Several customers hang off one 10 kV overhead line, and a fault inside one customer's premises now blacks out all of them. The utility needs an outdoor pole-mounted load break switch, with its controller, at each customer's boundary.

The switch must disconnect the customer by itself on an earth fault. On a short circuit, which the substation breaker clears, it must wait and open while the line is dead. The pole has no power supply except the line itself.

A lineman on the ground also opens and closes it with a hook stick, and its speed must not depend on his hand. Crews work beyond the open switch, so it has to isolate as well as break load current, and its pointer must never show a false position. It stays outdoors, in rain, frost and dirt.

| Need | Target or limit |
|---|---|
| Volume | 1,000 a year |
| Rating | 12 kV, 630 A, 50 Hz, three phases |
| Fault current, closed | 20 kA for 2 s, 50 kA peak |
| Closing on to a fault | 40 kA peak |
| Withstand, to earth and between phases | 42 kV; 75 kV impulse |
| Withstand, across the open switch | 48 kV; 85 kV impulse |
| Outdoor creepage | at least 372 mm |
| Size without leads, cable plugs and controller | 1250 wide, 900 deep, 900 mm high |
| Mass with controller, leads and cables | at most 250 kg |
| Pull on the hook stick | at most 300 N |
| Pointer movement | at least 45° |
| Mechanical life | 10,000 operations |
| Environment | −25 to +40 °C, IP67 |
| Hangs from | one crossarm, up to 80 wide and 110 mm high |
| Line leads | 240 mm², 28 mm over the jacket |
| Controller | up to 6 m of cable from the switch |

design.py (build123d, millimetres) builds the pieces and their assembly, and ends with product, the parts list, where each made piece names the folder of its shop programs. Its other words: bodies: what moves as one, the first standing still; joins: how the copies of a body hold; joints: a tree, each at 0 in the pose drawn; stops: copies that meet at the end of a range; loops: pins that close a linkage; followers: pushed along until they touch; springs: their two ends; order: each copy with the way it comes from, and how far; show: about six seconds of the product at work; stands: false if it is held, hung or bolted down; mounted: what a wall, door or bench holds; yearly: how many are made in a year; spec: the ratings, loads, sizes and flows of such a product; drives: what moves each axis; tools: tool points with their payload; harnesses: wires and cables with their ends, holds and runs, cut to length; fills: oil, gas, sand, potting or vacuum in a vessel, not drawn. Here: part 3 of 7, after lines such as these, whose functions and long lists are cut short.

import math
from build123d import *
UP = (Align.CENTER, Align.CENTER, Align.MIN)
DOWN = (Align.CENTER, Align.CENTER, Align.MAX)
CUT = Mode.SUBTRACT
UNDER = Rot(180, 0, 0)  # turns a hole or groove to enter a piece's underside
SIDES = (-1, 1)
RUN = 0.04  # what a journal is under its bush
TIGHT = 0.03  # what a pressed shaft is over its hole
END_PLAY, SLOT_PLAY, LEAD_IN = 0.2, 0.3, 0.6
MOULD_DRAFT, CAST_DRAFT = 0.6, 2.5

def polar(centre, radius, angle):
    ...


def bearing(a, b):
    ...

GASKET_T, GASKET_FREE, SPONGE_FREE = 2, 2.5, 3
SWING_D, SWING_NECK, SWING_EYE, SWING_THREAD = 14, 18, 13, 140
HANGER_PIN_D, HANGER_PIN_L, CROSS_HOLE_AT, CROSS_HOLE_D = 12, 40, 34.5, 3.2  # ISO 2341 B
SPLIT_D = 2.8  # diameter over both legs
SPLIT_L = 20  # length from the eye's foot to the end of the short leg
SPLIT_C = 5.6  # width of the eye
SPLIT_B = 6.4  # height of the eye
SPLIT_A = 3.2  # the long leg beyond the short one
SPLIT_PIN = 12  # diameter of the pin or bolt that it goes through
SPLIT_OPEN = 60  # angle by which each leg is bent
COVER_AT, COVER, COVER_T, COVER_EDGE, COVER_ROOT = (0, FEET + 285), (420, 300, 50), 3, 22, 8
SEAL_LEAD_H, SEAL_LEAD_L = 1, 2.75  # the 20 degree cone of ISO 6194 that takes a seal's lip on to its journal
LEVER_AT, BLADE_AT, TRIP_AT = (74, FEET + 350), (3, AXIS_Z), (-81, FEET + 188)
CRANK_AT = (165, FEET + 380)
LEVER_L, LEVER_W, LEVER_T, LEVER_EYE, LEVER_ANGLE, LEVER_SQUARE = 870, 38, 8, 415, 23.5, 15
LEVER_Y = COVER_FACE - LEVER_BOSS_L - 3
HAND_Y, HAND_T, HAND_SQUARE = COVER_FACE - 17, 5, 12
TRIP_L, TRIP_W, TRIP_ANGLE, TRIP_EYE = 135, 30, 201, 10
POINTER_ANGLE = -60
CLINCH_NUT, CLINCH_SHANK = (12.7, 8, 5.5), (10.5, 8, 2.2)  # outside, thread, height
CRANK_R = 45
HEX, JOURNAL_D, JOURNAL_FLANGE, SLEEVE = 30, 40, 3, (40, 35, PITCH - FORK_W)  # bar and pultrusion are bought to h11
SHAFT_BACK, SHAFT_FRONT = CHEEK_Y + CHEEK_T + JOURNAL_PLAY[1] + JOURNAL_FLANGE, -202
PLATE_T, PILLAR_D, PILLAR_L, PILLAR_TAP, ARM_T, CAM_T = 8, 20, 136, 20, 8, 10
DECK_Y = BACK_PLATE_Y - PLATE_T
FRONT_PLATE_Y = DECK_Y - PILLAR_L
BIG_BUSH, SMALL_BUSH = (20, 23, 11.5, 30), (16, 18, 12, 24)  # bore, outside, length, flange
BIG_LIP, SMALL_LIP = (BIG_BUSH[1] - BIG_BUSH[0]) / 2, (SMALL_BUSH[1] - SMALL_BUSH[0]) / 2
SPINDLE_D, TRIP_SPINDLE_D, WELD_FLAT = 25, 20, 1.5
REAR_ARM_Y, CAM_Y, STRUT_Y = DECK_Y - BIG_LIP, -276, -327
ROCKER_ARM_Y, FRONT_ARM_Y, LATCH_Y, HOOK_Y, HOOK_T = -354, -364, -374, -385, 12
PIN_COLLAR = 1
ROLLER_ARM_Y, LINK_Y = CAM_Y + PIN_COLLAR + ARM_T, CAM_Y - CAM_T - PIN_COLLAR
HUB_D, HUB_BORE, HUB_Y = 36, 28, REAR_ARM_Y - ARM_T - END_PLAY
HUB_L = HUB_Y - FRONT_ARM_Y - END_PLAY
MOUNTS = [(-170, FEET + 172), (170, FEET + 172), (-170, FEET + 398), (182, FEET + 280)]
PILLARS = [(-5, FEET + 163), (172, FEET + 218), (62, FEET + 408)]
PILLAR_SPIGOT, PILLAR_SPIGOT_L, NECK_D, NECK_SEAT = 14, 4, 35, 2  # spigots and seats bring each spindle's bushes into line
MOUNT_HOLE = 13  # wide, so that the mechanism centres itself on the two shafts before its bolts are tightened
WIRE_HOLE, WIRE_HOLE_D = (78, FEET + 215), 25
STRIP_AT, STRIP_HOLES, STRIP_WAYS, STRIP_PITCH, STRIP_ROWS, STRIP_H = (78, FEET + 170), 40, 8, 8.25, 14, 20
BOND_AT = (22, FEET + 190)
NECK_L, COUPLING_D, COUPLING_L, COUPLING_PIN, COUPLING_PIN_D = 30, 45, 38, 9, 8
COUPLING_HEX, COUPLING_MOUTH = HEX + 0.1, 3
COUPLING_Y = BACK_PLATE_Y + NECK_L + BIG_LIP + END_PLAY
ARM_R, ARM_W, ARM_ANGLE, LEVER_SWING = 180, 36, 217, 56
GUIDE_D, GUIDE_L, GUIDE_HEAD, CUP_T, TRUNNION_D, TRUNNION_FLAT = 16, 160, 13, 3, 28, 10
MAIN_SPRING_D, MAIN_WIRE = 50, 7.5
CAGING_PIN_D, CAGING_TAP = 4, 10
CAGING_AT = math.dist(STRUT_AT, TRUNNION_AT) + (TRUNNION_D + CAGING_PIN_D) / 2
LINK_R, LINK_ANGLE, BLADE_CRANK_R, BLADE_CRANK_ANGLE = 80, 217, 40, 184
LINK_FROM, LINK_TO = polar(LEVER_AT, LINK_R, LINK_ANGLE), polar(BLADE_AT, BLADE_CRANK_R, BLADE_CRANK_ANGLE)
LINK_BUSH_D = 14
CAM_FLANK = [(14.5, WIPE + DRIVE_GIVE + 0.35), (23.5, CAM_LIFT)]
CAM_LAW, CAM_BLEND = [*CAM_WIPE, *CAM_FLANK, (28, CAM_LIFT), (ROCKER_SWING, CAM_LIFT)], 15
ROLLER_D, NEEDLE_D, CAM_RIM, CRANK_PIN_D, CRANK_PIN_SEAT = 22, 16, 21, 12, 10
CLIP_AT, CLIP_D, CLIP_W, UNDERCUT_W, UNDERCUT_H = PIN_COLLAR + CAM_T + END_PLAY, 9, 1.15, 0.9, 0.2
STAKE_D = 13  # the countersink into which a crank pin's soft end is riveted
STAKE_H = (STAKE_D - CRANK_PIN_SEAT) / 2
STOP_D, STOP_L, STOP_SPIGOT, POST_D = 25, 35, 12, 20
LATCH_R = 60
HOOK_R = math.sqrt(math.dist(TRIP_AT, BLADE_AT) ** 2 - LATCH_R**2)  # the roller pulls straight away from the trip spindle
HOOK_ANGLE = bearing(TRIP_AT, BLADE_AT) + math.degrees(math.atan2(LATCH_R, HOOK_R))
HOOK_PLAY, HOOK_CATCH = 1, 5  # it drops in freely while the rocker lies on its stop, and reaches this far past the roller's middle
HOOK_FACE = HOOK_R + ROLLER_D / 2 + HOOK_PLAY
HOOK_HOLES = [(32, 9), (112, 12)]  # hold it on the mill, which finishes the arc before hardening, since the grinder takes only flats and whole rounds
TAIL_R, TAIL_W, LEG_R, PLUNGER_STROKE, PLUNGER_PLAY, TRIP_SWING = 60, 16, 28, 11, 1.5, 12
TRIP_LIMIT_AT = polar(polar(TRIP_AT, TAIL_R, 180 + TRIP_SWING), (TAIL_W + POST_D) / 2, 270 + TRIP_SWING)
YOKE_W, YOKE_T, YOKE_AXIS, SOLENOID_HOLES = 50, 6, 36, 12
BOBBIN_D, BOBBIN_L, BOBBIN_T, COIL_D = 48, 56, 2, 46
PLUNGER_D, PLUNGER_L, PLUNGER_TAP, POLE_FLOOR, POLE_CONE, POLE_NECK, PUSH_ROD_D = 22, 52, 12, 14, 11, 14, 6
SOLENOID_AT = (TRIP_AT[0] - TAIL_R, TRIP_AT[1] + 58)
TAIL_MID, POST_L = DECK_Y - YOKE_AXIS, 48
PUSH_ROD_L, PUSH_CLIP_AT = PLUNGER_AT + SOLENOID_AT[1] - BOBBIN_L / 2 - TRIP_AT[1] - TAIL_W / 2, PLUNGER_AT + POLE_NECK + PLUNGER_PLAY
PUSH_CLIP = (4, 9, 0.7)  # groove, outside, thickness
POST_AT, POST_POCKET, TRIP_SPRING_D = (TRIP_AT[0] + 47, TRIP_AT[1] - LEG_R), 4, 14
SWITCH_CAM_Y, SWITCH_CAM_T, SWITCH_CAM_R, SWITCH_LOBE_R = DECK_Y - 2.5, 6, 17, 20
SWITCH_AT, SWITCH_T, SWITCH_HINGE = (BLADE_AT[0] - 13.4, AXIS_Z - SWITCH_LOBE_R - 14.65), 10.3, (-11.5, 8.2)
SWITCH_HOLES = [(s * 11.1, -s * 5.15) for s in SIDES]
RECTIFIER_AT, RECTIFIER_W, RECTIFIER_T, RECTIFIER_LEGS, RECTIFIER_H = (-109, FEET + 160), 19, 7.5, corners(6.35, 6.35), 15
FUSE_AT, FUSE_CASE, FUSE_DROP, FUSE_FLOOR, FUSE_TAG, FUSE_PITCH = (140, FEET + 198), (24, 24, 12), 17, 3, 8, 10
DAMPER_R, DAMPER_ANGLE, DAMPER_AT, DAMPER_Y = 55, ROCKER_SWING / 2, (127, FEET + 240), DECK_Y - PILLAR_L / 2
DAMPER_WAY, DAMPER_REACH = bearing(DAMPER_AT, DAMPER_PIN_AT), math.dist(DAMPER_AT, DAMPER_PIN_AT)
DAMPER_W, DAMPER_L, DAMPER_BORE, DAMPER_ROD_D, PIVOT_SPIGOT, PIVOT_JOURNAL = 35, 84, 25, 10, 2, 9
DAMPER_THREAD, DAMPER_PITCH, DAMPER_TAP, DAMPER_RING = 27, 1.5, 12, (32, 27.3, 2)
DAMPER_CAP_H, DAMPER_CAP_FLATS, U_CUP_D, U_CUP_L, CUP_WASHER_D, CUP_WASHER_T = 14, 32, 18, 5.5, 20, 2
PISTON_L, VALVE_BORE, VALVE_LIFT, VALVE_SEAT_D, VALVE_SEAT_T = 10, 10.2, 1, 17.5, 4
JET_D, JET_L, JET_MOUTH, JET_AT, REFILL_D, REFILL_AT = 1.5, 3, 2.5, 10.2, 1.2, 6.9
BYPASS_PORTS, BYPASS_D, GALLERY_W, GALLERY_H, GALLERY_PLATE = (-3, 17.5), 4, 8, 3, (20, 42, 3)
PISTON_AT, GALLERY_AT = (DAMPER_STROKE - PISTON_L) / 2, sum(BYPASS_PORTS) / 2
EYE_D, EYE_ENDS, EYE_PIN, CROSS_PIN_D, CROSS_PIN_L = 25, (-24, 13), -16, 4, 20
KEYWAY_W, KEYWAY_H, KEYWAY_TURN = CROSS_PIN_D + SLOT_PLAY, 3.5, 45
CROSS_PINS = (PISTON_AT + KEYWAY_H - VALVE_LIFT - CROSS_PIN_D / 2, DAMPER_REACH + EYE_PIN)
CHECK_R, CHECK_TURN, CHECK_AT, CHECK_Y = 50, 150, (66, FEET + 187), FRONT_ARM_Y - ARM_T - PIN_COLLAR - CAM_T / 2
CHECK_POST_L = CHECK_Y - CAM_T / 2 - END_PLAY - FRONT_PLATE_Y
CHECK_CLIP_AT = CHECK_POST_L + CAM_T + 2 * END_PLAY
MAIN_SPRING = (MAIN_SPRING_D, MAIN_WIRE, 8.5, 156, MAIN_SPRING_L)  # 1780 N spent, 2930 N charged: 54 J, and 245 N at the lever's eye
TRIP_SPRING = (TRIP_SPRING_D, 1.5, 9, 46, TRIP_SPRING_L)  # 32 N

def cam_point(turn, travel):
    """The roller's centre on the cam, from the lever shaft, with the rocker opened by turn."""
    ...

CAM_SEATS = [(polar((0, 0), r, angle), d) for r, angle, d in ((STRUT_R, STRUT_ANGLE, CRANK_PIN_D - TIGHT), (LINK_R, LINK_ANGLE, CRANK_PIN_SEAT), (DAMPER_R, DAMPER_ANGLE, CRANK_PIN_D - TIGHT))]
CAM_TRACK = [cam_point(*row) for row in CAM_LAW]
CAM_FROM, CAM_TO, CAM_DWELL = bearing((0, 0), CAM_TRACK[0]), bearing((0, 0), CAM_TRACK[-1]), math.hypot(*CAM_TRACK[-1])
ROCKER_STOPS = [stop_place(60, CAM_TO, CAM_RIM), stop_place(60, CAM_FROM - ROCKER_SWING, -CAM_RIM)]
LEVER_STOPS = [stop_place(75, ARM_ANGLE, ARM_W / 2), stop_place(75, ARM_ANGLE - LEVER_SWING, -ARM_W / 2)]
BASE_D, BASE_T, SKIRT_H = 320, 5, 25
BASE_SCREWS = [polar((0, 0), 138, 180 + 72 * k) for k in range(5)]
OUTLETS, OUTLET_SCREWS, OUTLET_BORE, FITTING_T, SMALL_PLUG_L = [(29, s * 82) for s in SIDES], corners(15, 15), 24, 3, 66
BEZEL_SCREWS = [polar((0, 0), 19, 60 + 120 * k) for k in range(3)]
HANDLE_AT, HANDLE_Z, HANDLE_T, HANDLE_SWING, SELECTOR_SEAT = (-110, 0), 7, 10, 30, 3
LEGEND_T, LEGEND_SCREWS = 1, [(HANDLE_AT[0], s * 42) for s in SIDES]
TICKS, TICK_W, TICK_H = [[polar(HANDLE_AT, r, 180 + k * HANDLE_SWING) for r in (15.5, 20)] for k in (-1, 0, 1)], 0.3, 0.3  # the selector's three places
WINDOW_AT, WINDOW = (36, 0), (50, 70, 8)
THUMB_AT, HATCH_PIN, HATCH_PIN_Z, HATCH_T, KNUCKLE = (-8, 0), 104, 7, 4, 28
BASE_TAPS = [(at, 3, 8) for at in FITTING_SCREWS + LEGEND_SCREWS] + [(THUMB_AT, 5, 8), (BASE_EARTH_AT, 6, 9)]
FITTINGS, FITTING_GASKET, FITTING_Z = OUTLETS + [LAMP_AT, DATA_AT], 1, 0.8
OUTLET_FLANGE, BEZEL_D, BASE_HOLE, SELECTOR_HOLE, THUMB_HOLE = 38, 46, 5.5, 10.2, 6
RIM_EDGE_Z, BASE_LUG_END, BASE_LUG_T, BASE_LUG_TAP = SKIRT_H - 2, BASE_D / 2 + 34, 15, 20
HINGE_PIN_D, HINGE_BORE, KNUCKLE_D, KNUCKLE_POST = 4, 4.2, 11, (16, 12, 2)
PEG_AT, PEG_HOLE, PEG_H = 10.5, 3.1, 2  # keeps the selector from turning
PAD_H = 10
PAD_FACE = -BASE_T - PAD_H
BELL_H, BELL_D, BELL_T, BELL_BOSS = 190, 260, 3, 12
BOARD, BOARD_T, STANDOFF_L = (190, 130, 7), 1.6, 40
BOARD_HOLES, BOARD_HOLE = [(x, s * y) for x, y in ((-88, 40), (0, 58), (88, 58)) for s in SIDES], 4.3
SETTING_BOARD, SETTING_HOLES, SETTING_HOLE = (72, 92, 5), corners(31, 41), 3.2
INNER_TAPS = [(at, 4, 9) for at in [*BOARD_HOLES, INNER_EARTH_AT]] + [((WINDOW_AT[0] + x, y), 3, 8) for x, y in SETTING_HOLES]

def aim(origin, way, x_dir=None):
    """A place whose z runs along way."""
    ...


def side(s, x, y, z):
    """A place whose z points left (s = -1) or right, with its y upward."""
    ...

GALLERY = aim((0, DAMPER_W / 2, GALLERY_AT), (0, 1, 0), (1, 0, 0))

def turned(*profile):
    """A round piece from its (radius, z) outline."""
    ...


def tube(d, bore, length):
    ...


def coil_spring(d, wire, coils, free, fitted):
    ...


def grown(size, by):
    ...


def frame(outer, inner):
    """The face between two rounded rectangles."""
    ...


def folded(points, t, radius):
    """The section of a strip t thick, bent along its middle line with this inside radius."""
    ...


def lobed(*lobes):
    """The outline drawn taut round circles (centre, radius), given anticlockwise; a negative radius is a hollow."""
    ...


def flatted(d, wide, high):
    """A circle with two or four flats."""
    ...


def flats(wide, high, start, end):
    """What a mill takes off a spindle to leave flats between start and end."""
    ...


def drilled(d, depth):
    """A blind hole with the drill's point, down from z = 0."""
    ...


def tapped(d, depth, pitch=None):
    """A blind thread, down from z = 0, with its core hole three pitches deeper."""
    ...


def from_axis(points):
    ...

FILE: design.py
# Spring mechanism


def make_back_plate():
    holes = [([LEVER_AT, BLADE_AT, CRANK_AT], BIG_BUSH[1]), ([TRIP_AT, DAMPER_AT], SMALL_BUSH[1]), (MOUNTS, MOUNT_HOLE), (PILLARS, PILLAR_SPIGOT),
             ([*ROCKER_STOPS, POST_AT, TRIP_LIMIT_AT], STOP_SPIGOT), ([WIRE_HOLE], WIRE_HOLE_D),
             ([polar(SOLENOID_AT, s * SOLENOID_HOLES, 90) for s in SIDES], 4.5), ([polar(STRIP_AT, s * STRIP_HOLES, 0) for s in SIDES] + [BOND_AT], 4),
             ([(SWITCH_AT[0] + x, SWITCH_AT[1] + z) for x, z in SWITCH_HOLES] + [RECTIFIER_AT, FUSE_AT], 3)]
    with BuildPart() as plate:
        with BuildSketch():
            with Locations(from_axis([COVER_AT])):
                RectangleRounded(*grown(COVER, -7))
            for points, d in holes:
                with Locations(from_axis(points)):
                    Circle(d / 2, mode=CUT)
        extrude(amount=PLATE_T)
        with Locations(from_axis([CRANK_AT])):
            Cylinder(NECK_D / 2, NECK_SEAT, align=UP, mode=CUT)
    return plate.part


def make_front_plate():
    with BuildPart() as plate:
        with BuildSketch():
            add(lobed(*zip(from_axis([TRIP_AT, *PILLARS, LEVER_STOPS[1]]), (22, 16, 16, 16, 26))))
            for points, d in (([LEVER_AT, BLADE_AT], BIG_BUSH[1]), ([TRIP_AT, DAMPER_AT], SMALL_BUSH[1]), (PILLARS, PILLAR_SPIGOT), ([*LEVER_STOPS, CHECK_AT], STOP_SPIGOT)):
                with Locations(from_axis(points)):
                    Circle(d / 2, mode=CUT)
        extrude(amount=PLATE_T)
    return plate.part


def make_pillar():
    with BuildPart() as pillar:
        Cylinder(PILLAR_D / 2, PILLAR_L, align=UP)
        with Locations((0, 0, PILLAR_L + PILLAR_SPIGOT_L), Pos(0, 0, -PILLAR_SPIGOT_L) * UNDER):
            Cylinder((PILLAR_SPIGOT - RUN) / 2, PILLAR_SPIGOT_L, align=DOWN)
            add(tapped(10, PILLAR_TAP), mode=CUT)
    return pillar.part


def spigot_pin(d, length):
    r = STOP_SPIGOT / 2 - 0.05
    return turned((0, -PLATE_T), (r, -PLATE_T), (r, 0), (d / 2, 0), (d / 2, length - 1), (d / 2 - 1, length), (0, length))


def make_stop_pin():
    return spigot_pin(STOP_D, STOP_L)


def make_trip_stop():
    """Takes the hook stick's pull on the ring, once the latch is free."""
    return spigot_pin(POST_D, POST_L)


def make_spring_post():
    with BuildPart() as post:
        add(make_trip_stop())
        with Locations(side(-1, -POST_POCKET, 0, DECK_Y - TAIL_MID)):
            Cylinder(TRIP_SPRING_D / 2 + 1, STOP_D, align=UP, mode=CUT)
    return post.part


def make_damper_post():
    r, end = (CRANK_PIN_D - RUN) / 2, CHECK_CLIP_AT + 3
    with BuildPart() as post:
        add(spigot_pin(POST_D, CHECK_POST_L))
        add(turned((0, CHECK_POST_L), (r, CHECK_POST_L), (r, end - LEAD_IN), (r - LEAD_IN, end), (0, end)))
        add(Pos(0, 0, CHECK_CLIP_AT) * tube(CRANK_PIN_D, CLIP_D, CLIP_W), mode=CUT)  # for the DIN 6799 clip
    return post.part


def make_bearing_neck():
    """Carries the short crank spindle's second bush; it is reamed in line with the back plate once it is welded in."""
    return tube(NECK_D, BIG_BUSH[1], NECK_L + NECK_SEAT)


def spindle(*steps):
    """A stepped spindle from (diameter, y at which it starts) and the y of its end; z counts forward from the back plate's face."""
    outline = []
    for (d, start), end in zip(steps[:-1], [y for _, y in steps[1:-1]] + [steps[-1]]):
        outline += [((d - RUN) / 2, DECK_Y - start), ((d - RUN) / 2, DECK_Y - end)]
    with BuildPart() as piece:
        add(turned((0, outline[0][1]), *outline, (0, outline[-1][1])))
        chamfer(piece.edges().group_by(Axis.Z)[0] + piece.edges().group_by(Axis.Z)[-1], 1)
    return piece.part


BIG_SHOULDER, SMALL_SHOULDER = FRONT_PLATE_Y + BIG_LIP + END_PLAY, FRONT_PLATE_Y + SMALL_LIP + END_PLAY
SPINDLE_BACK, COUPLED_BACK, POINTER_SHOULDER = DECK_Y + 10, SHAFT_FRONT - 3, FRONT_PLATE_Y - 14
LEVER_END, HAND_END = LEVER_Y - LEVER_T + 0.5, HAND_Y - HAND_T + 0.5


def seal_lead_in(d, y):
    """The neck at the shoulder of a spindle's square: a seal's lip meets no edge, and rides up its cone."""
    r, z = (d - RUN) / 2, DECK_Y - y
    return turned((r - SEAL_LEAD_H, z), (r + SEAL_LEAD_H, z - 2 * SEAL_LEAD_L), (r + SEAL_LEAD_H, z + 2 * SEAL_LEAD_H))


def weld_seat(d, turn=0):
    """The bore of an arm that is welded on: two flats set its angle and carry its torque."""
    return Rot(0, 0, turn) * flatted(d, 60, d - 2 * WELD_FLAT)


def make_lever_spindle():
    seat, square = BIG_BUSH[0] - RUN / 2, LEVER_SQUARE - RUN
    with BuildPart() as piece:
        add(spindle((BIG_BUSH[0], SPINDLE_BACK), (SPINDLE_D, REAR_ARM_Y), (BIG_BUSH[0], BIG_SHOULDER), LEVER_END))
        chamfer(piece.edges().filter_by(GeomType.CIRCLE).group_by(SortBy.RADIUS)[-1].sort_by(Axis.Z)[0], 1)  # leads it into the loose rear arm
        with Locations(Rot(0, 0, ARM_ANGLE)):
            add(flats(60, seat, 0, DECK_Y - REAR_ARM_Y + ARM_T), mode=CUT)
            add(flats(60, seat, DECK_Y - FRONT_ARM_Y, PILLAR_L), mode=CUT)
        with Locations(Rot(0, 0, LEVER_ANGLE)):
            add(flats(square, square, DECK_Y - LEVER_Y, DECK_Y - LEVER_END), mode=CUT)
        add(Pos(0, 0, DECK_Y - LEVER_END) * tapped(8, 18), mode=CUT)
        add(seal_lead_in(BIG_BUSH[0], LEVER_Y), mode=CUT)
    return piece.part


def hand_spindle(blank, seat, seat_y, seat_angle, square_angle):
    """Adds two flats for a pressed arm, and the tapped square for a lever outside the cover."""
    with BuildPart() as piece:
        add(blank)
        with Locations(Rot(0, 0, seat_angle)):
            add(flats(60, seat + TIGHT, DECK_Y - seat_y, PILLAR_L), mode=CUT)
        with Locations(Rot(0, 0, square_angle)):
            add(flats(HAND_SQUARE - RUN, HAND_SQUARE - RUN, DECK_Y - HAND_Y, DECK_Y - HAND_END), mode=CUT)
        add(Pos(0, 0, DECK_Y - HAND_END) * tapped(6, 14), mode=CUT)
        add(seal_lead_in(SMALL_BUSH[0], HAND_Y), mode=CUT)
    return piece.part


def make_blade_spindle():
    blank = spindle((BIG_BUSH[0], COUPLED_BACK), (SPINDLE_D, REAR_ARM_Y), (SPINDLE_D + RUN + TIGHT, LATCH_Y), (BIG_BUSH[0], BIG_SHOULDER), (SMALL_BUSH[0], POINTER_SHOULDER), HAND_END)
    with BuildPart() as piece:
        add(hand_spindle(blank, BIG_BUSH[0], LATCH_Y, HOOK_ANGLE + 90, POINTER_ANGLE))
        with Locations(Rot(0, 0, BLADE_CRANK_ANGLE)):
            add(flats(60, SPINDLE_D - 2 * WELD_FLAT, 0, DECK_Y - CAM_Y + CAM_T), mode=CUT)
        with Locations(side(1, 0, 0, DECK_Y - COUPLING_Y - COUPLING_PIN)):
            Hole(COUPLING_PIN_D / 2)
    return piece.part


def make_trip_spindle():
    blank = spindle((SMALL_BUSH[0], SPINDLE_BACK), (TRIP_SPINDLE_D, DECK_Y - SMALL_LIP), (TRIP_SPINDLE_D + RUN + TIGHT, HOOK_Y), (SMALL_BUSH[0], SMALL_SHOULDER), HAND_END)
    with BuildPart() as piece:
        add(hand_spindle(blank, SMALL_BUSH[0], HOOK_Y, HOOK_ANGLE, TRIP_ANGLE))
        add(flats(60, TRIP_SPINDLE_D - 2 * WELD_FLAT, 0, YOKE_AXIS + ARM_T / 2), mode=CUT)
    return piece.part


def make_crank_spindle():
    with BuildPart() as piece:
        add(spindle((BIG_BUSH[0], COUPLED_BACK), (SPINDLE_D, REAR_ARM_Y), ROLLER_ARM_Y - ARM_T + 3))
        add(flats(60, SPINDLE_D - 2 * WELD_FLAT, DECK_Y - ROLLER_ARM_Y, PILLAR_L), mode=CUT)
        with Locations(side(1, 0, 0, DECK_Y - COUPLING_Y - COUPLING_PIN)):
            Hole(COUPLING_PIN_D / 2)
    return piece.part


def make_coupling():
    """Slides on to the shaft's hexagon, and so brings the mechanism into line with the frame."""
    with BuildPart() as coupling:
        add(tube(COUPLING_D, BIG_BUSH[0], COUPLING_L))
        fillet(coupling.edges().group_by(Axis.Z)[-1].sort_by(SortBy.RADIUS)[-1], 3)
        with BuildSketch(Plane.XY.offset(2 * COUPLING_PIN)):
            RegularPolygon(COUPLING_HEX / 2, 6, major_radius=False)
        extrude(amount=COUPLING_L, mode=CUT)
        with Locations((0, 0, COUPLING_L)):
            Cone(HEX / 2, HEX / 2 + COUPLING_MOUTH, COUPLING_MOUTH, align=DOWN, mode=CUT)
        with Locations(side(1, 0, 0, COUPLING_PIN)):
            Hole(COUPLING_PIN_D / 2)
    return coupling.part


def stake(at):
    """The cone of a crank pin's riveted end, up from z = 0."""
    return Pos(at) * turned((0, 0), (STAKE_D / 2, 0), (CRANK_PIN_SEAT / 2, STAKE_H), (0, STAKE_H))


def arm(length, hub, eye, bore, hole):
    """A flat arm along x, with the radii of its two ends, the face of its bore and the size of its pin hole."""
    with BuildPart() as piece:
        with BuildSketch():
            add(lobed(((0, 0), hub), ((length, 0), eye)))
            add(bore, mode=CUT)
            with Locations((length, 0)):
                Circle(hole / 2, mode=CUT)
        extrude(amount=ARM_T)
        if hole == CRANK_PIN_SEAT:
            add(stake((length, 0)), mode=CUT)
    return piece.part


def charging_seat():
    """Its flats are a close fit, so that both arms share the torque; its rounds have play."""
    with BuildSketch() as seat:
        add(flatted(SPINDLE_D + SLOT_PLAY, 60, BIG_BUSH[0] + RUN / 2))
        fillet(seat.vertices().filter_by(lambda v: abs(v.Y) > 1), 1.5)
    return seat.sketch


def make_charging_arm():
    """The front arm's tail works the lever's damper."""
    tail = polar((0, 0), CHECK_R, CHECK_TURN)
    with BuildPart() as piece:
        with BuildSketch():
            SlotCenterPoint((ARM_R / 2, 0), (ARM_R, 0), ARM_W)
            add(lobed(((0, 0), ARM_W / 2), (tail, 12)))
            add(charging_seat(), mode=CUT)
            for at, d in (((ARM_R, 0), GUIDE_D), (tail, CRANK_PIN_SEAT)):
                with Locations(at):
                    Circle(d / 2, mode=CUT)
        extrude(amount=ARM_T)
        add(stake(tail), mode=CUT)
    return piece.part


def make_rocker_arm():
    """Holds the front ends of the pins of strut and damper."""
    hub, (strut, damper) = ((0, 0), 26), [(at, 12) for at, _ in CAM_SEATS[::2]]
    with BuildPart() as piece:
        extrude(lobed(damper, hub, strut, hub), amount=ARM_T)
        for at, d in (((0, 0), HUB_D), *CAM_SEATS[::2]):
            with Locations(at):
                Hole(d / 2)
    return piece.part


def make_roller_arm():
    return arm(CRANK_R, 21, 13, weld_seat(SPINDLE_D), CRANK_PIN_SEAT)


def make_blade_crank():
    return arm(BLADE_CRANK_R, 20, 12, weld_seat(SPINDLE_D), CRANK_PIN_SEAT)


def make_latch_arm():
    return arm(LATCH_R, 21, 12, flatted(SPINDLE_D, 60, BIG_BUSH[0]), CRANK_PIN_SEAT)


def make_latch_spacer():
    return tube(BIG_BUSH[3], SPINDLE_D + END_PLAY, LATCH_Y - ARM_T - BIG_SHOULDER)


def roller_room(*path, play=SLOT_PLAY):
    """The face that the cam roller sweeps along path, or within it if it is closed."""
    with BuildSketch() as room:
        with BuildLine():
            add(path)
            offset(amount=(ROLLER_D + play) / 2)
        make_face()
    return room.sketch


def cam_paths():
    """The roller's track, and the way back to its start that closes the cam's window."""
    end, inner = polar((0, 0), CAM_DWELL, CAM_TO + 0.5), math.hypot(*CAM_TRACK[0])
    with BuildLine(mode=Mode.PRIVATE) as rise:
        FilletPolyline(*CAM_TRACK[:-1], radius=CAM_BLEND)
        RadiusArc(CAM_TRACK[-2], end, -CAM_DWELL)
    with BuildLine(mode=Mode.PRIVATE) as back:
        Line(end, polar((0, 0), inner, CAM_TO + 0.5))
        RadiusArc(polar((0, 0), inner, CAM_TO + 0.5), CAM_TRACK[0], inner)
    return rise.edges(), back.edges()


def make_rocker_cam():
    """The outer edge of its window closes the gap, then the wipe; it dwells while the blades are open."""
    centre, (rise, back) = (0, 0), cam_paths()
    with BuildPart() as cam:
        with BuildSketch():
            with BuildLine():
                CenterArc(centre, CAM_DWELL + CAM_RIM, CAM_FROM, CAM_TO - CAM_FROM)
                for angle, s in ((CAM_FROM, -1), (CAM_TO, 1)):
                    CenterArc(polar(centre, CAM_DWELL, angle), CAM_RIM, angle, s * 90)
                    Polyline(polar(polar(centre, CAM_DWELL, angle), CAM_RIM, angle + s * 90), polar(centre, CAM_RIM, angle + s * 90), centre)
            make_face()
            add(lobed((centre, 30), (CAM_SEATS[0][0], 16), (CAM_SEATS[1][0], 12)))
            for at, d in ((centre, HUB_D), *CAM_SEATS):
                with Locations(at):
                    Circle(d / 2, mode=CUT)
        extrude(amount=CAM_T)
        extrude(roller_room(*rise, *back), amount=CAM_T, mode=CUT)
        with Locations(Pos(CAM_SEATS[1][0]) * UNDER):
            CounterSinkHole(CRANK_PIN_SEAT / 2, STAKE_D / 2 + CAM_T - ARM_T, counter_sink_angle=90)
    return cam.part


def make_opening_ramp():
    """Lies in the cam's window, and forces the bottles open once the wipe is spent."""
    rise, back = cam_paths()
    with BuildPart() as ramp:
        with BuildSketch():
            Polygon((0, 0), polar((0, 0), CAM_DWELL, bearing((0, 0), cam_point(*CAM_FLANK[0])) + 1), polar((0, 0), CAM_DWELL, CAM_TO + 3), align=None)
            add(roller_room(*rise, *back), mode=Mode.INTERSECT)
            add(roller_room(*rise), mode=CUT)
            SlotCenterPoint(*[cam_point(*row) for row in CAM_FLANK], ROLLER_D + SLOT_PLAY, mode=CUT)
        extrude(amount=CAM_T)
    return ramp.part


def chamfered_tube(d, bore, length, edge=LEAD_IN):
    with BuildPart() as piece:
        add(tube(d, bore, length))
        chamfer(piece.edges().filter_by(GeomType.CIRCLE), edge)
    return piece.part


def make_rocker_hub():
    return chamfered_tube(HUB_D - RUN, HUB_BORE, HUB_L)


def collared_pin(seat, race, length=ARM_T):
    """With the radii of its pressed end and of the end that carries a roller or link."""
    end = CLIP_AT + 3
    return turned((0, -length), (4.5, -length), (seat, 1 - length), (seat, 0), (9, 0), (9, PIN_COLLAR), (race, PIN_COLLAR), (race, end - 0.5), (5.5, end), (0, end))


def make_crank_pin():
    seat, race = (CRANK_PIN_SEAT + TIGHT) / 2, (CRANK_PIN_D - RUN) / 2
    with BuildPart() as pin:
        add(collared_pin(seat, race))
        add(stake((0, 0, -ARM_T)))
        for z, floor, width in ((CLIP_AT, CLIP_D / 2, CLIP_W), (PIN_COLLAR, race - UNDERCUT_H, UNDERCUT_W), (-UNDERCUT_W, seat - UNDERCUT_H, UNDERCUT_W)):
            add(Pos(0, 0, z) * tube(CRANK_PIN_D, 2 * floor, width), mode=CUT)  # for the DIN 6799 clip, and the grinding wheel's run-outs
    return pin.part


def make_roller():
    return chamfered_tube(ROLLER_D, NEEDLE_D - TIGHT, CAM_T)


def make_blade_link():
    length = math.dist(LINK_FROM, LINK_TO)
    with BuildPart() as link:
        with BuildSketch():
            SlotCenterPoint((length / 2, 0), (length, 0), 27)
            with Locations((0, 0), (length, 0)):
                Circle((LINK_BUSH_D - TIGHT) / 2, mode=CUT)
        extrude(amount=CAM_T)
    return link.part


def make_spring_guide():
    """A draw bolt in its tail winds the trunnion down on the spring; a pin in the cross hole cages it while the strut goes in or out."""
    r, seat, land = (GUIDE_D - 0.1) / 2, GUIDE_D / 2 + TIGHT, GUIDE_HEAD + 10  # the first cup is pressed on against the head
    with BuildPart() as guide:
        add(turned((0, -GUIDE_HEAD), (13, -GUIDE_HEAD), (15, 2 - GUIDE_HEAD), (15, GUIDE_HEAD), (seat, GUIDE_HEAD), (seat, land), (r, land + 1), (r, GUIDE_L - 2), (r - 2, GUIDE_L), (0, GUIDE_L)))
        with Locations(Rot(0, 90, 0)):
            Hole(CRANK_PIN_D / 2 + 0.05)
        with Locations(side(1, 0, 0, CAGING_AT)):
            Hole(CAGING_PIN_D / 2)
        add(Pos(0, 0, GUIDE_L) * tapped(6, CAGING_TAP), mode=CUT)
    return guide.part


def make_spring_cup():
    spigot = MAIN_SPRING_D / 2 - MAIN_WIRE - 0.5
    return turned((GUIDE_D / 2, 0), (MAIN_SPRING_D / 2, 0), (MAIN_SPRING_D / 2, CUP_T), (spigot, CUP_T), (spigot, CUP_T + 7), (spigot - 1, CUP_T + 8), (GUIDE_D / 2, CUP_T + 8))


def make_main_spring():
    return coil_spring(*MAIN_SPRING)


def make_trunnion():
    back, ahead, r = STRUT_Y - REAR_ARM_Y + ARM_T + END_PLAY, STRUT_Y - FRONT_ARM_Y - END_PLAY, (GUIDE_D - RUN) / 2
    with BuildPart() as trunnion:
        add(turned((0, back - ARM_T), (r, back - ARM_T), (r, back), (TRUNNION_D / 2, back), (TRUNNION_D / 2, ahead), (r, ahead), (r, ahead + ARM_T), (0, ahead + ARM_T)))
        with Locations((-TRUNNION_FLAT, 0, 0)):
            Box(10, 30, MAIN_SPRING_D + 1, align=(Align.MAX, Align.CENTER, Align.CENTER), mode=CUT)
        with Locations(Rot(0, 90, 0)):
            Hole(GUIDE_D / 2)
    return trunnion.part


def make_trip_hook():
    """Its face is an arc about the spindle, so the roller's 2400 N turn it neither way; the closing roller lifts it by its long nose."""
    face, throat = HOOK_FACE, ROLLER_D / 2 + 2
    lip, root = [(math.sqrt(face**2 - y**2), y) for y in (-HOOK_CATCH, throat)]
    with BuildPart() as hook:
        with BuildSketch() as outline:
            with BuildLine():
                Polyline(lip, (face + 38, -HOOK_CATCH), (face + 38, 6), (face + 12, 32), (HOOK_R - 20, 32), (0, 14), (0, -12), (HOOK_R - 40, -3), (HOOK_R - 14, throat), root)
                ThreePointArc(root, (face, 0), lip)
            make_face()
            fillet(outline.vertices().filter_by_position(Axis.X, 1, 200), 2)
            Circle(18)
            with Locations(HOOK_HOLES):
                Circle(3.3, mode=CUT)
            add(flatted(TRIP_SPINDLE_D, 60, SMALL_BUSH[0]), mode=CUT)
        extrude(amount=HOOK_T)
    return hook.part


def make_trip_tail():
    with BuildPart() as tail:
        with BuildSketch():
            Circle(17)
            RectangleRounded(TAIL_R + 10, TAIL_W, 3, align=(Align.MAX, Align.CENTER))
            RectangleRounded(TAIL_W, LEG_R + 9, 2, align=(Align.CENTER, Align.MAX))
            with Locations((0, -LEG_R)):  # the return spring sits over this peg
                RectangleRounded(TAIL_W / 2 + 5, 5, 1, align=(Align.MIN, Align.CENTER))
            add(weld_seat(TRIP_SPINDLE_D), mode=CUT)
        extrude(amount=ARM_T)
    return tail.part


def make_trip_spring():
    return coil_spring(*TRIP_SPRING)


def make_switch_cam():
    with BuildPart() as cam:
        with BuildSketch():
            Circle(SWITCH_CAM_R)
            with BuildLine():
                lobe = CenterArc((0, 0), SWITCH_LOBE_R, 260, 30)
                Polyline(lobe @ 1, polar((0, 0), SWITCH_CAM_R, 320), (0, 0), polar((0, 0), SWITCH_CAM_R, 230), lobe @ 0)
            make_face()
            add(weld_seat(SPINDLE_D, BLADE_CRANK_ANGLE), mode=CUT)
        extrude(amount=SWITCH_CAM_T)
    return cam.part


# Trip solenoid; its round pieces stand on the yoke's lower leg


def make_solenoid_yoke():
    leg, top = (BOBBIN_L + YOKE_T) / 2, YOKE_AXIS + YOKE_W / 2 - 3
    with BuildPart() as yoke:
        extrude(Plane.YZ * folded([(-leg, top), (-leg, YOKE_T / 2), (leg, YOKE_T / 2), (leg, top)], YOKE_T, YOKE_T), amount=YOKE_W / 2, both=True)
        fillet(yoke.edges().filter_by(Axis.Y).group_by(Axis.Z)[-1], 20)
        for s, d in zip(SIDES, (12.2, PLUNGER_D + 1)):
            with Locations(aim((0, 0, YOKE_AXIS), (0, s, 0))):
                Cylinder(d / 2, BOBBIN_L, align=UP, mode=CUT)
        with Locations([(0, s * SOLENOID_HOLES) for s in SIDES]):
            Hole(2)
    return yoke.part

def make_solenoid_bobbin():
    with BuildPart() as bobbin:
        add(tube(BOBBIN_D, PLUNGER_D + END_PLAY, BOBBIN_L - SLOT_PLAY))
        add(Pos(0, 0, BOBBIN_T) * tube(BOBBIN_D, PLUNGER_D + 2 * BOBBIN_T, BOBBIN_L - 2 * BOBBIN_T), mode=CUT)
    return bobbin.part


def make_solenoid_coil():
    return tube(COIL_D, PLUNGER_D + 2 * BOBBIN_T, BOBBIN_L - 2 * BOBBIN_T)  # 900 turns of 0.67: 5 ohms, 6 A from the trip capacitor


def make_solenoid_pole():
    """Its hollow cone gives the pull at the start of the stroke."""
    r, top, bore = PLUNGER_D / 2, POLE_FLOOR + POLE_CONE, PUSH_ROD_D / 2 + 0.25
    return turned((bore, -POLE_NECK), (5, -POLE_NECK), (6, 1 - POLE_NECK), (6, 0), (r, 0), (r, top), (r - 1, top), (5, POLE_FLOOR), (bore, POLE_FLOOR))


def make_solenoid_plunger():
    r = PLUNGER_D / 2
    with BuildPart() as plunger:
        add(turned((0, 0), (4.9, 0), (r - 1.1, POLE_CONE), (r, POLE_CONE), (r, PLUNGER_L), (0, PLUNGER_L)))
        add(UNDER * tapped(PUSH_ROD_D, PLUNGER_TAP), mode=CUT)
    return plunger.part


def make_push_rod():
    """Stainless, so that it leads no flux past the gap."""
    groove, _, width = PUSH_CLIP
    with BuildPart() as rod:
        with Locations((0, 0, -PUSH_ROD_L)):
            Cylinder(PUSH_ROD_D / 2, PUSH_ROD_L + PLUNGER_TAP - 2, align=UP)
        chamfer(rod.edges().filter_by(GeomType.CIRCLE), 1)
        add(Pos(0, 0, -PUSH_CLIP_AT + 0.1) * UNDER * tube(PUSH_ROD_D, groove, width + 0.1), mode=CUT)
    return rod.part


# Damper with silicone oil of 20 cSt. While the bottles move, the oil goes round the piston by two ports in the wall: they open at 1.3 m/s and touch at 0.8 m/s.
# Beyond the lower port it has only the jet, which holds the blades in their jaws until the arc is out, warm or cold; beyond the upper one it cushions the closed stop.
# In closing the piston drops off its seat and bares two more holes, so that the blades meet their jaws at speed.


def make_damper_body():
    with BuildPart() as body:
        Box(DAMPER_W, DAMPER_W, DAMPER_L)
        Hole(DAMPER_BORE / 2)
        with Locations([(0, 0, s * DAMPER_L / 2) for s in SIDES]):
            Hole(DAMPER_THREAD / 2, DAMPER_TAP)
            Hole((DAMPER_THREAD - DAMPER_PITCH) / 2, DAMPER_TAP + 2 * DAMPER_PITCH)
        with Locations([side(s, s * DAMPER_W / 2, 0, 0) for s in SIDES]):
            Hole(STOP_SPIGOT / 2, PIVOT_SPIGOT)
        with BuildSketch(Plane(GALLERY)):
            SlotCenterToCenter(BYPASS_PORTS[1] - BYPASS_PORTS[0], GALLERY_W, rotation=90)
        extrude(amount=-GALLERY_H, mode=CUT)
        with Locations([aim((0, 0, z), (0, 1, 0)) for z in BYPASS_PORTS]):
            Cylinder(BYPASS_D / 2, DAMPER_W, align=UP, mode=CUT)
    return body.part


def make_gallery_plate():
    with BuildPart() as plate:
        with BuildSketch():
            RectangleRounded(*GALLERY_PLATE[:2], 6)
        extrude(amount=GALLERY_PLATE[2])
    return plate.part


def make_damper_pivot():
    spigot, r, journal = STOP_SPIGOT / 2 - 0.05, SPINDLE_D / 2, (SMALL_BUSH[0] - RUN) / 2
    start, shoulder = END_PLAY - PIVOT_SPIGOT, (PILLAR_L - DAMPER_W) / 2 - SMALL_LIP - END_PLAY
    end = shoulder + PIVOT_JOURNAL
    return turned((0, start), (spigot, start), (spigot, 0), (r, 0), (r, shoulder), (journal, shoulder), (journal, end - 1), (journal - 1, end), (0, end))


def make_damper_cap():
    r, floor = DAMPER_THREAD / 2, CUP_WASHER_T - DAMPER_TAP
    with BuildPart() as cap:
        add(turned((CUP_WASHER_D / 2, -DAMPER_TAP), (r - 1, -DAMPER_TAP), (r, 1 - DAMPER_TAP), (r, 0), (DAMPER_W / 2, 0), (DAMPER_W / 2, DAMPER_CAP_H), (DAMPER_ROD_D / 2, DAMPER_CAP_H),
                   (DAMPER_ROD_D / 2, floor + U_CUP_L), (U_CUP_D / 2, floor + U_CUP_L), (U_CUP_D / 2, floor), (CUP_WASHER_D / 2, floor)))
        add(flats(DAMPER_CAP_FLATS, 60, DAMPER_CAP_H / 2, DAMPER_CAP_H), mode=CUT)
    return cap.part


def make_damper_rod():
    """Runs out through both caps, so the oil's room stays the same; its collar is the valve's seat."""
    tail, top = DAMPER_L / 2 + DAMPER_RING[2] + DAMPER_CAP_H, DAMPER_REACH - CRANK_PIN_D / 2 - 1
    with BuildPart() as rod:
        with Locations((0, 0, PISTON_AT + PISTON_L)):
            Cylinder(VALVE_SEAT_D / 2, VALVE_SEAT_T, align=UP)
        with Locations((0, 0, -tail)):
            Cylinder((DAMPER_ROD_D - RUN) / 2, tail + top, align=UP)
        chamfer(rod.edges().group_by(Axis.Z)[0] + rod.edges().group_by(Axis.Z)[-1], 1)
        with Locations(aim((0, 0, CROSS_PINS[0]), (1, 0, 0)), aim((0, 0, CROSS_PINS[1]), (0, 1, 0))):
            Hole((CROSS_PIN_D - TIGHT) / 2)
    return rod.part


def make_damper_valve():
    """The piston lifts between the rod's collar and the cross pin that keys it. Its jet is short, so the oil's viscosity hardly counts."""
    with BuildPart() as valve:
        add(tube(DAMPER_BORE - RUN, VALVE_BORE, PISTON_L))
        Box(2 * DAMPER_BORE, KEYWAY_W, KEYWAY_H, rotation=(0, 0, KEYWAY_TURN), align=UP, mode=CUT)
        with Locations(Pos(0, JET_AT) * UNDER):
            Hole(JET_D / 2)
            add(drilled(JET_MOUTH, PISTON_L - JET_L), mode=CUT)
        with PolarLocations(REFILL_AT, 2):
            Hole(REFILL_D / 2)
    return valve.part


def make_damper_eye():
    with BuildPart() as eye:
        add(Pos(0, 0, EYE_ENDS[0]) * tube(EYE_D, DAMPER_ROD_D, EYE_ENDS[1] - EYE_ENDS[0]))
        with Locations(Rot(0, 90, 0)):
            Hole(CRANK_PIN_D / 2 + 0.05)
        with Locations(aim((0, 0, EYE_PIN), (0, 1, 0))):
            Hole(CROSS_PIN_D / 2)
    return eye.part


# Controller


def base_casting():
    rim = BASE_D / 2
    with BuildPart() as casting:
        add(turned((0, -BASE_T), (rim - 9, -BASE_T), (rim, RIM_EDGE_Z), (0, RIM_EDGE_Z)))
        with BuildSketch(Plane.XY.offset(RIM_EDGE_Z)) as lug:  # for the pole band
            Polygon((rim - 9, -18), (BASE_LUG_END, -11), (BASE_LUG_END, 11), (rim - 9, 18), align=None)
            fillet(lug.vertices().group_by(Axis.X)[-1], 3)
        extrude(amount=-BASE_LUG_T, taper=CAST_DRAFT)
        fillet(casting.edges(Select.NEW), 2)
        add(turned((0, RIM_EDGE_Z), (rim, RIM_EDGE_Z), (rim - 3, SKIRT_H), (0, SKIRT_H)))
        with BuildSketch(Plane.XZ) as dish:
            Polygon((0, 0), (rim - 14, 0), (rim - 5, SKIRT_H), (0, SKIRT_H), align=None)
            fillet(dish.vertices().sort_by(Axis.X)[-2], 4)
        revolve(axis=Axis.Z, mode=CUT)
        with BuildSketch(Plane.XY.offset(-BASE_T)):  # bosses inside keep all tapped holes blind
            for at, d, _ in BASE_TAPS + INNER_TAPS:
                with Locations(at):
                    Circle(d + 1.5)
        extrude(amount=-PAD_H, taper=CAST_DRAFT)
        with BuildSketch():
            with Locations([(HATCH_PIN, s * ((KNUCKLE + KNUCKLE_POST[1]) / 2 + END_PLAY)) for s in SIDES]):
                RectangleRounded(*KNUCKLE_POST)
        extrude(amount=HATCH_PIN_Z + 6, taper=CAST_DRAFT)
        fillet([edge for face in casting.faces().sort_by(SortBy.AREA)[-2:] for root in face.inner_wires() for edge in root.edges()], 1.5)
        with BuildSketch():
            with Locations(FITTINGS):
                Circle(OUTLET_BORE / 2)
        extrude(amount=-BASE_T, taper=-CAST_DRAFT, mode=CUT)
        with BuildSketch(Plane.XY.offset(-SELECTOR_SEAT)):  # seat of the selector
            with Locations(HANDLE_AT):
                Circle(14)
        extrude(amount=SELECTOR_SEAT - BASE_T, taper=-45, mode=CUT)
    return casting.part


def make_controller_base():
    with BuildPart() as base:
        add(base_casting())
        with BuildSketch():
            with Locations(WINDOW_AT):
                RectangleRounded(*WINDOW)
            for points, d in ((BASE_SCREWS, BASE_HOLE), ([HANDLE_AT], SELECTOR_HOLE)):
                with Locations(points):
                    Circle(d / 2)
        extrude(amount=-BASE_T, mode=CUT)
        with Locations((HANDLE_AT[0] + PEG_AT, 0, -SELECTOR_SEAT)):
            Cylinder(PEG_HOLE / 2, PEG_H, align=UP, mode=CUT)
        with Locations(aim((HATCH_PIN, 0, HATCH_PIN_Z), (0, 1, 0))):
            Cylinder((HINGE_PIN_D - TIGHT) / 2, 2 * KNUCKLE, mode=CUT)
        add(aim((BASE_LUG_END, 0, RIM_EDGE_Z - BASE_LUG_T / 2), (1, 0, 0)) * tapped(8, BASE_LUG_TAP), mode=CUT)
        add([Pos(at) * tapped(d, depth) for at, d, depth in BASE_TAPS], mode=CUT)
        add([Pos(*at, PAD_FACE) * UNDER * tapped(d, depth) for at, d, depth in INNER_TAPS], mode=CUT)
    return base.part


def bell_body(inset):
    with BuildPart() as body:
        Cone(BELL_D / 2 - inset, BELL_D / 2 - 20 - inset, BELL_H - inset, align=UP)
        fillet(body.edges().group_by(Axis.Z)[-1], 70 - inset)
    return body.part


def make_controller_bell():
    with BuildPart() as bell:
        with BuildSketch():
            Circle(BASE_D / 2 - 12)
        extrude(amount=BELL_T, taper=MOULD_DRAFT)
        add(bell_body(0))
        with BuildSketch() as bosses:  # a rib ties each to the wall
            with Locations([Location(at, bearing((0, 0), at)) for at in BASE_SCREWS]):
                Circle(5.5)
                Rectangle(10, 2.2, align=(Align.MAX, Align.CENTER))
            fillet([corner for corner in bosses.vertices() if 0 < math.hypot(corner.X, corner.Y) - BELL_D / 2 < 5], 1)
        extrude(amount=BELL_BOSS, taper=2 * MOULD_DRAFT)
        fillet(bell.edges(Select.NEW) + bell.faces().filter_by(Plane.XY).sort_by(Axis.Z)[1].inner_wires()[0].edges(), 1)
        add(bell_body(BELL_T), mode=CUT)
        with Locations(BASE_SCREWS):
            Cylinder(3, BELL_BOSS - 2, align=UP, mode=CUT)
    return bell.part


def make_bell_gasket():
    """Closed-cell EPDM sponge: pressed by a third, it loads each insert with 190 N."""
    with BuildPart() as gasket:
        add(tube(BASE_D - 28, BELL_D - 2 * BELL_T, SPONGE_FREE))
        with Locations(BASE_SCREWS):
            Hole(3.5)
    return gasket.part


HATCH_HINGE = aim((HATCH_PIN, 0, HATCH_PIN_Z - GASKET_T), (0, 1, 0), (1, 0, 0))


def hatch_flap():
    x, rib = THUMB_AT[0], WINDOW_AT[0] + WINDOW[0] / 2
    with BuildPart() as flap:
        with BuildSketch() as outline:
            Polygon((x - 14, 0), (x + 10, -47), (92, -47), (92, 47), (x + 10, 47), align=None)
            fillet(outline.vertices(), 12)
        extrude(amount=HATCH_T, taper=CAST_DRAFT)
        with BuildSketch(Plane.XY.offset(HATCH_T)):
            with Locations(WINDOW_AT):
                RectangleRounded(WINDOW[0] + 4, WINDOW[1] + 10, 7)
        extrude(amount=8, taper=10)
        fillet(flap.faces().filter_by(Plane.XY).sort_by(Axis.Z)[1].inner_wires()[0].edges() + flap.edges().group_by(Axis.Z)[-1], 2)
        with BuildPart() as strap:
            extrude(outline.sketch, amount=HATCH_T, taper=CAST_DRAFT)
            with BuildSketch():
                with Locations((rib, 0)):
                    Rectangle(HATCH_PIN - rib, 14, align=(Align.MIN, Align.CENTER))
            extrude(amount=8, taper=CAST_DRAFT)
            fillet(strap.edges().filter_by(Axis.X).filter_by_position(Axis.Z, HATCH_T - 1, HATCH_T + 1).filter_by_position(Axis.Y, -8, 8), 1.5)
        with BuildSketch():
            with Locations(WINDOW_AT):
                RectangleRounded(WINDOW[0] - 4, WINDOW[1], 5)
        extrude(amount=8, taper=10, mode=CUT)
        fillet(flap.edges(Select.LAST).group_by(Axis.Z)[-1], 2)
    return flap.part


def make_hatch():
    with BuildPart() as hatch:
        add(hatch_flap())
        with Locations(HATCH_HINGE):
            Cylinder(KNUCKLE_D / 2, KNUCKLE)
            Hole(HINGE_BORE / 2)
        with Locations(THUMB_AT):
            Hole(THUMB_HOLE / 2)
    return hatch.part


def make_hatch_gasket():
    """Of the same sponge, so that the thumb screw can press it."""
    with BuildPart() as gasket:
        extrude(frame(grown(WINDOW, 8), WINDOW), amount=SPONGE_FREE)
    return gasket.part


def make_legend_plate():
    with BuildPart() as plate:
        with BuildSketch() as outline:
            Polygon((-131, -38), (-96, -72), (-96, 72), (-131, 38), align=None)
            fillet(outline.vertices(), 2)
            with Locations(HANDLE_AT):
                Circle(5.25, mode=CUT)
            with Locations(LEGEND_SCREWS):
                Circle(1.7, mode=CUT)
        extrude(amount=LEGEND_T)
        with BuildSketch(Plane.XY.offset(LEGEND_T)):
            with Locations([Location(start, bearing(start, end)) for start, end in TICKS]):
                Rectangle(math.dist(*TICKS[0]), TICK_W, align=(Align.MIN, Align.CENTER))
        extrude(amount=-TICK_H, mode=CUT)
    return plate.part


def make_reset_handle():
    with BuildPart() as handle:
        with BuildSketch():
            with Locations((-10, 0)):
                RectangleRounded(74, 22, 2, align=(Align.MIN, Align.CENTER))
            Circle(3, mode=CUT)
        extrude(amount=HANDLE_T)
        with Locations(aim((0, 0, HANDLE_T / 2), (0, 1, 0))):
            Cylinder(2, 20, align=UP, mode=CUT)
    return handle.part


def fitting_gasket(outline, screws):
    with BuildPart() as gasket:
        extrude(outline, amount=FITTING_GASKET)
        Hole(OUTLET_BORE / 2)
        with Locations(screws):
            Hole(1.7)
    return gasket.part


def make_socket_gasket():
    return fitting_gasket(RectangleRounded(OUTLET_FLANGE, OUTLET_FLANGE, 4), OUTLET_SCREWS)


def make_bezel_gasket():
    return fitting_gasket(Circle(BEZEL_D / 2), BEZEL_SCREWS)


def bare_board(size, holes, d):
    with BuildPart() as board:
        with BuildSketch():
            RectangleRounded(*size)
        extrude(amount=BOARD_T)
        with Locations(holes):
            Hole(d / 2)
    return board.part


def make_controller_board():
    return bare_board(BOARD, BOARD_HOLES, BOARD_HOLE)


def make_setting_board():
    """Behind the hatch: the switches for the trip currents and the delay, three lamps and a test button."""
    return bare_board(SETTING_BOARD, SETTING_HOLES, SETTING_HOLE)


# Bought parts

HEXAGONS = {6: (10, 4, 5.2), 8: (13, 5.3, 6.8), 10: (16, 6.4, 8.4), 12: (18, 7.5, 10.8), 14: (21, 8.8, 12.8)}  # flats, head, nut
WASHERS = {6: (12, 6.4, 1.6), 8: (16, 8.4, 1.6), 10: (20, 10.5, 2), 12: (24, 13, 2.5)}
LOCK_WASHERS = {4: (7.6, 4.1, 0.9), 6: (11.8, 6.1, 1.6), 8: (14.8, 8.1, 2), 10: (18.1, 10.2, 2.2)}
CONE_WASHERS = {8: (18, 8.4, 2), 10: (23, 10.5, 2.5)}  # pressed flat
WIDE_WASHERS = {6: (18, 6.4, 3), 8: (30, 8.4, 3), 10: (28, 10.5, 4)}


def hexagon(af, height):
    with BuildPart() as head:
        with BuildSketch():
            RegularPolygon(af / 2, 6, major_radius=False)
        extrude(amount=height)
        add(turned((0, 0), (0.6 * af, 0), (0.6 * af, height - 0.07 * af), (0.48 * af, height), (0, height)), mode=Mode.INTERSECT)
    return head.part


def make_bolt(d, length):
    with BuildPart() as bolt:
        add(hexagon(*HEXAGONS[d][:2]))
        Cylinder(d / 2, length, align=DOWN)
    return bolt.part


def make_nut(d):
    across, _, height = HEXAGONS[d]
    with BuildPart() as nut:
        add(hexagon(across, height))
        Hole(d / 2)
    return nut.part


def make_thin_nut(d):
    with BuildPart() as nut:
        add(hexagon(HEXAGONS[d][0], d / 2))
        Hole(d / 2)
    return nut.part


def make_flange_nut():
    with BuildPart() as nut:
        add(hexagon(HEXAGONS[SWING_D][0], SWING_D))
        add(turned((0, 0), (15, 0), (15, 2.1), (10, 4.5), (0, 4.5)))
        Hole(SWING_D / 2)
    return nut.part


def make_lock_nut():
    with BuildPart() as nut:
        add(make_nut(6))
        add(tube(9, 6, 7))
    return nut.part


def make_clinch_nut():
    with BuildPart() as nut:
        add([tube(*CLINCH_NUT), UNDER * tube(*CLINCH_SHANK)])
    return nut.part


def make_cap_screw(d, length):
    with BuildPart() as screw:
        Cylinder({4: 7, 5: 8.5, 6: 10, 8: 13, 10: 16}[d] / 2, d, align=UP)
        Cylinder(d / 2, length, align=DOWN)
        with BuildSketch(Plane.XY.offset(d)):
            RegularPolygon(round(0.8 * d) / 2, 6, major_radius=False)
        extrude(amount=-0.55 * d, mode=CUT)
    return screw.part


def make_pan_screw(d, length):
    across, high = {3: (5.6, 2.4), 4: (8, 3.1), 5: (9.5, 3.7)}[d]
    with BuildPart() as screw:
        Cylinder(across / 2, high, align=UP)
        fillet(screw.edges().group_by(Axis.Z)[-1], high / 2)
        Cylinder(d / 2, length, align=DOWN)
        with Locations((0, 0, high), Location((0, 0, high), 90)):
            Box(0.8 * d, 0.2 * d, high, mode=CUT)
    return screw.part


def make_set_screw():
    with BuildPart() as screw:
        Cylinder(2, 8, align=DOWN)
        with BuildSketch():
            RegularPolygon(1, 6, major_radius=False)
        extrude(amount=-2, mode=CUT)
    return screw.part


def make_thumb_screw():
    return turned((0, -12), (2.5, -12), (2.5, 0), (5, 0), (5, 4), (7, 4), (7, 10), (0, 10))


def make_washer(size):
    return tube(*size)


def make_weld_stud(d, length):
    flange = {6: 7.5, 8: 9, 10: 11.5}[d] / 2
    return turned((0, 0), (flange, 0), (flange, 1), (d / 2, 1), (d / 2, length - 0.8), (d / 2 - 0.8, length), (0, length))


def make_rivet(grip):
    return turned((0, 1.8), (1.6, 1.3), (2.6, 0), (1.5, 0), (1.5, -grip), (2.6, -grip), (1.6, -grip - 1.3), (0, -grip - 1.8))


def make_dowel(d, length):
    return turned((0, 0), (0.4 * d, 0), (d / 2, 0.1 * d), (d / 2, length - 0.1 * d), (0.4 * d, length), (0, length))


def make_spring_pin():
    r = COUPLING_PIN_D / 2
    return turned((r - 1.5, 0), (r - 0.7, 0), (r, -2), (r, -38), (r - 0.7, -40), (r - 1.5, -40))


def make_hanger_pin():
    r = HANGER_PIN_D / 2
    with BuildPart() as pin:
        add(turned((0, -HANGER_PIN_L), (r - 1.2, -HANGER_PIN_L), (r, 3 - HANGER_PIN_L), (r, 0), (10, 0), (10, 2.4), (8.4, 4), (0, 4)))
        with Locations(aim((0, 0, -CROSS_HOLE_AT), (0, 1, 0))):
            Hole(CROSS_HOLE_D / 2)
    return pin.part


def make_split_pin():
    gap = 0.01 * SPLIT_D  # half the play between the legs
    r = (SPLIT_C - SPLIT_D) / 2 + gap  # inside of the eye
    h = SPLIT_B - SPLIT_C / 2  # its centre
    r_foot = (h * h + gap * gap - r * r) / (2 * (r - gap))
    x, z = (r_foot + gap) * r / (r_foot + r), r_foot * h / (r_foot + r)
    with BuildPart() as pin:
        for side, length in ((1, SPLIT_L + SPLIT_A), (-1, SPLIT_L)):
            with BuildSketch() as section:  # half-round wire, the flat inside
                Circle(SPLIT_D / 2)
                with Locations((side * (gap - SPLIT_D), 0)):
                    Rectangle(2 * SPLIT_D, 2 * SPLIT_D, mode=Mode.SUBTRACT)
            bend, turn = SPLIT_D, math.radians(SPLIT_OPEN)
            x_bent, z_bent = side * (gap + bend - bend * math.cos(turn)), -SPLIT_PIN - bend * math.sin(turn)
            tail = length - SPLIT_PIN - bend * turn
            with BuildLine(Plane.XZ) as leg:
                Line((side * gap, 0), (side * gap, -SPLIT_PIN))
                TangentArc((side * gap, -SPLIT_PIN), (x_bent, z_bent), tangent=(0, -1))
                Line((x_bent, z_bent), (x_bent + side * tail * math.sin(turn), z_bent - tail * math.cos(turn)))
            sweep(section.sketch, path=leg.line)
        with BuildLine(Plane.XZ) as eye_line:
            foot = TangentArc((-gap, 0), (-x, z), tangent=(0, 1))
            eye = TangentArc((-x, z), (x, z), tangent=foot % 1)
            TangentArc((x, z), (gap, 0), tangent=eye % 1)
        sweep(section.sketch, path=eye_line.line)
    return pin.part
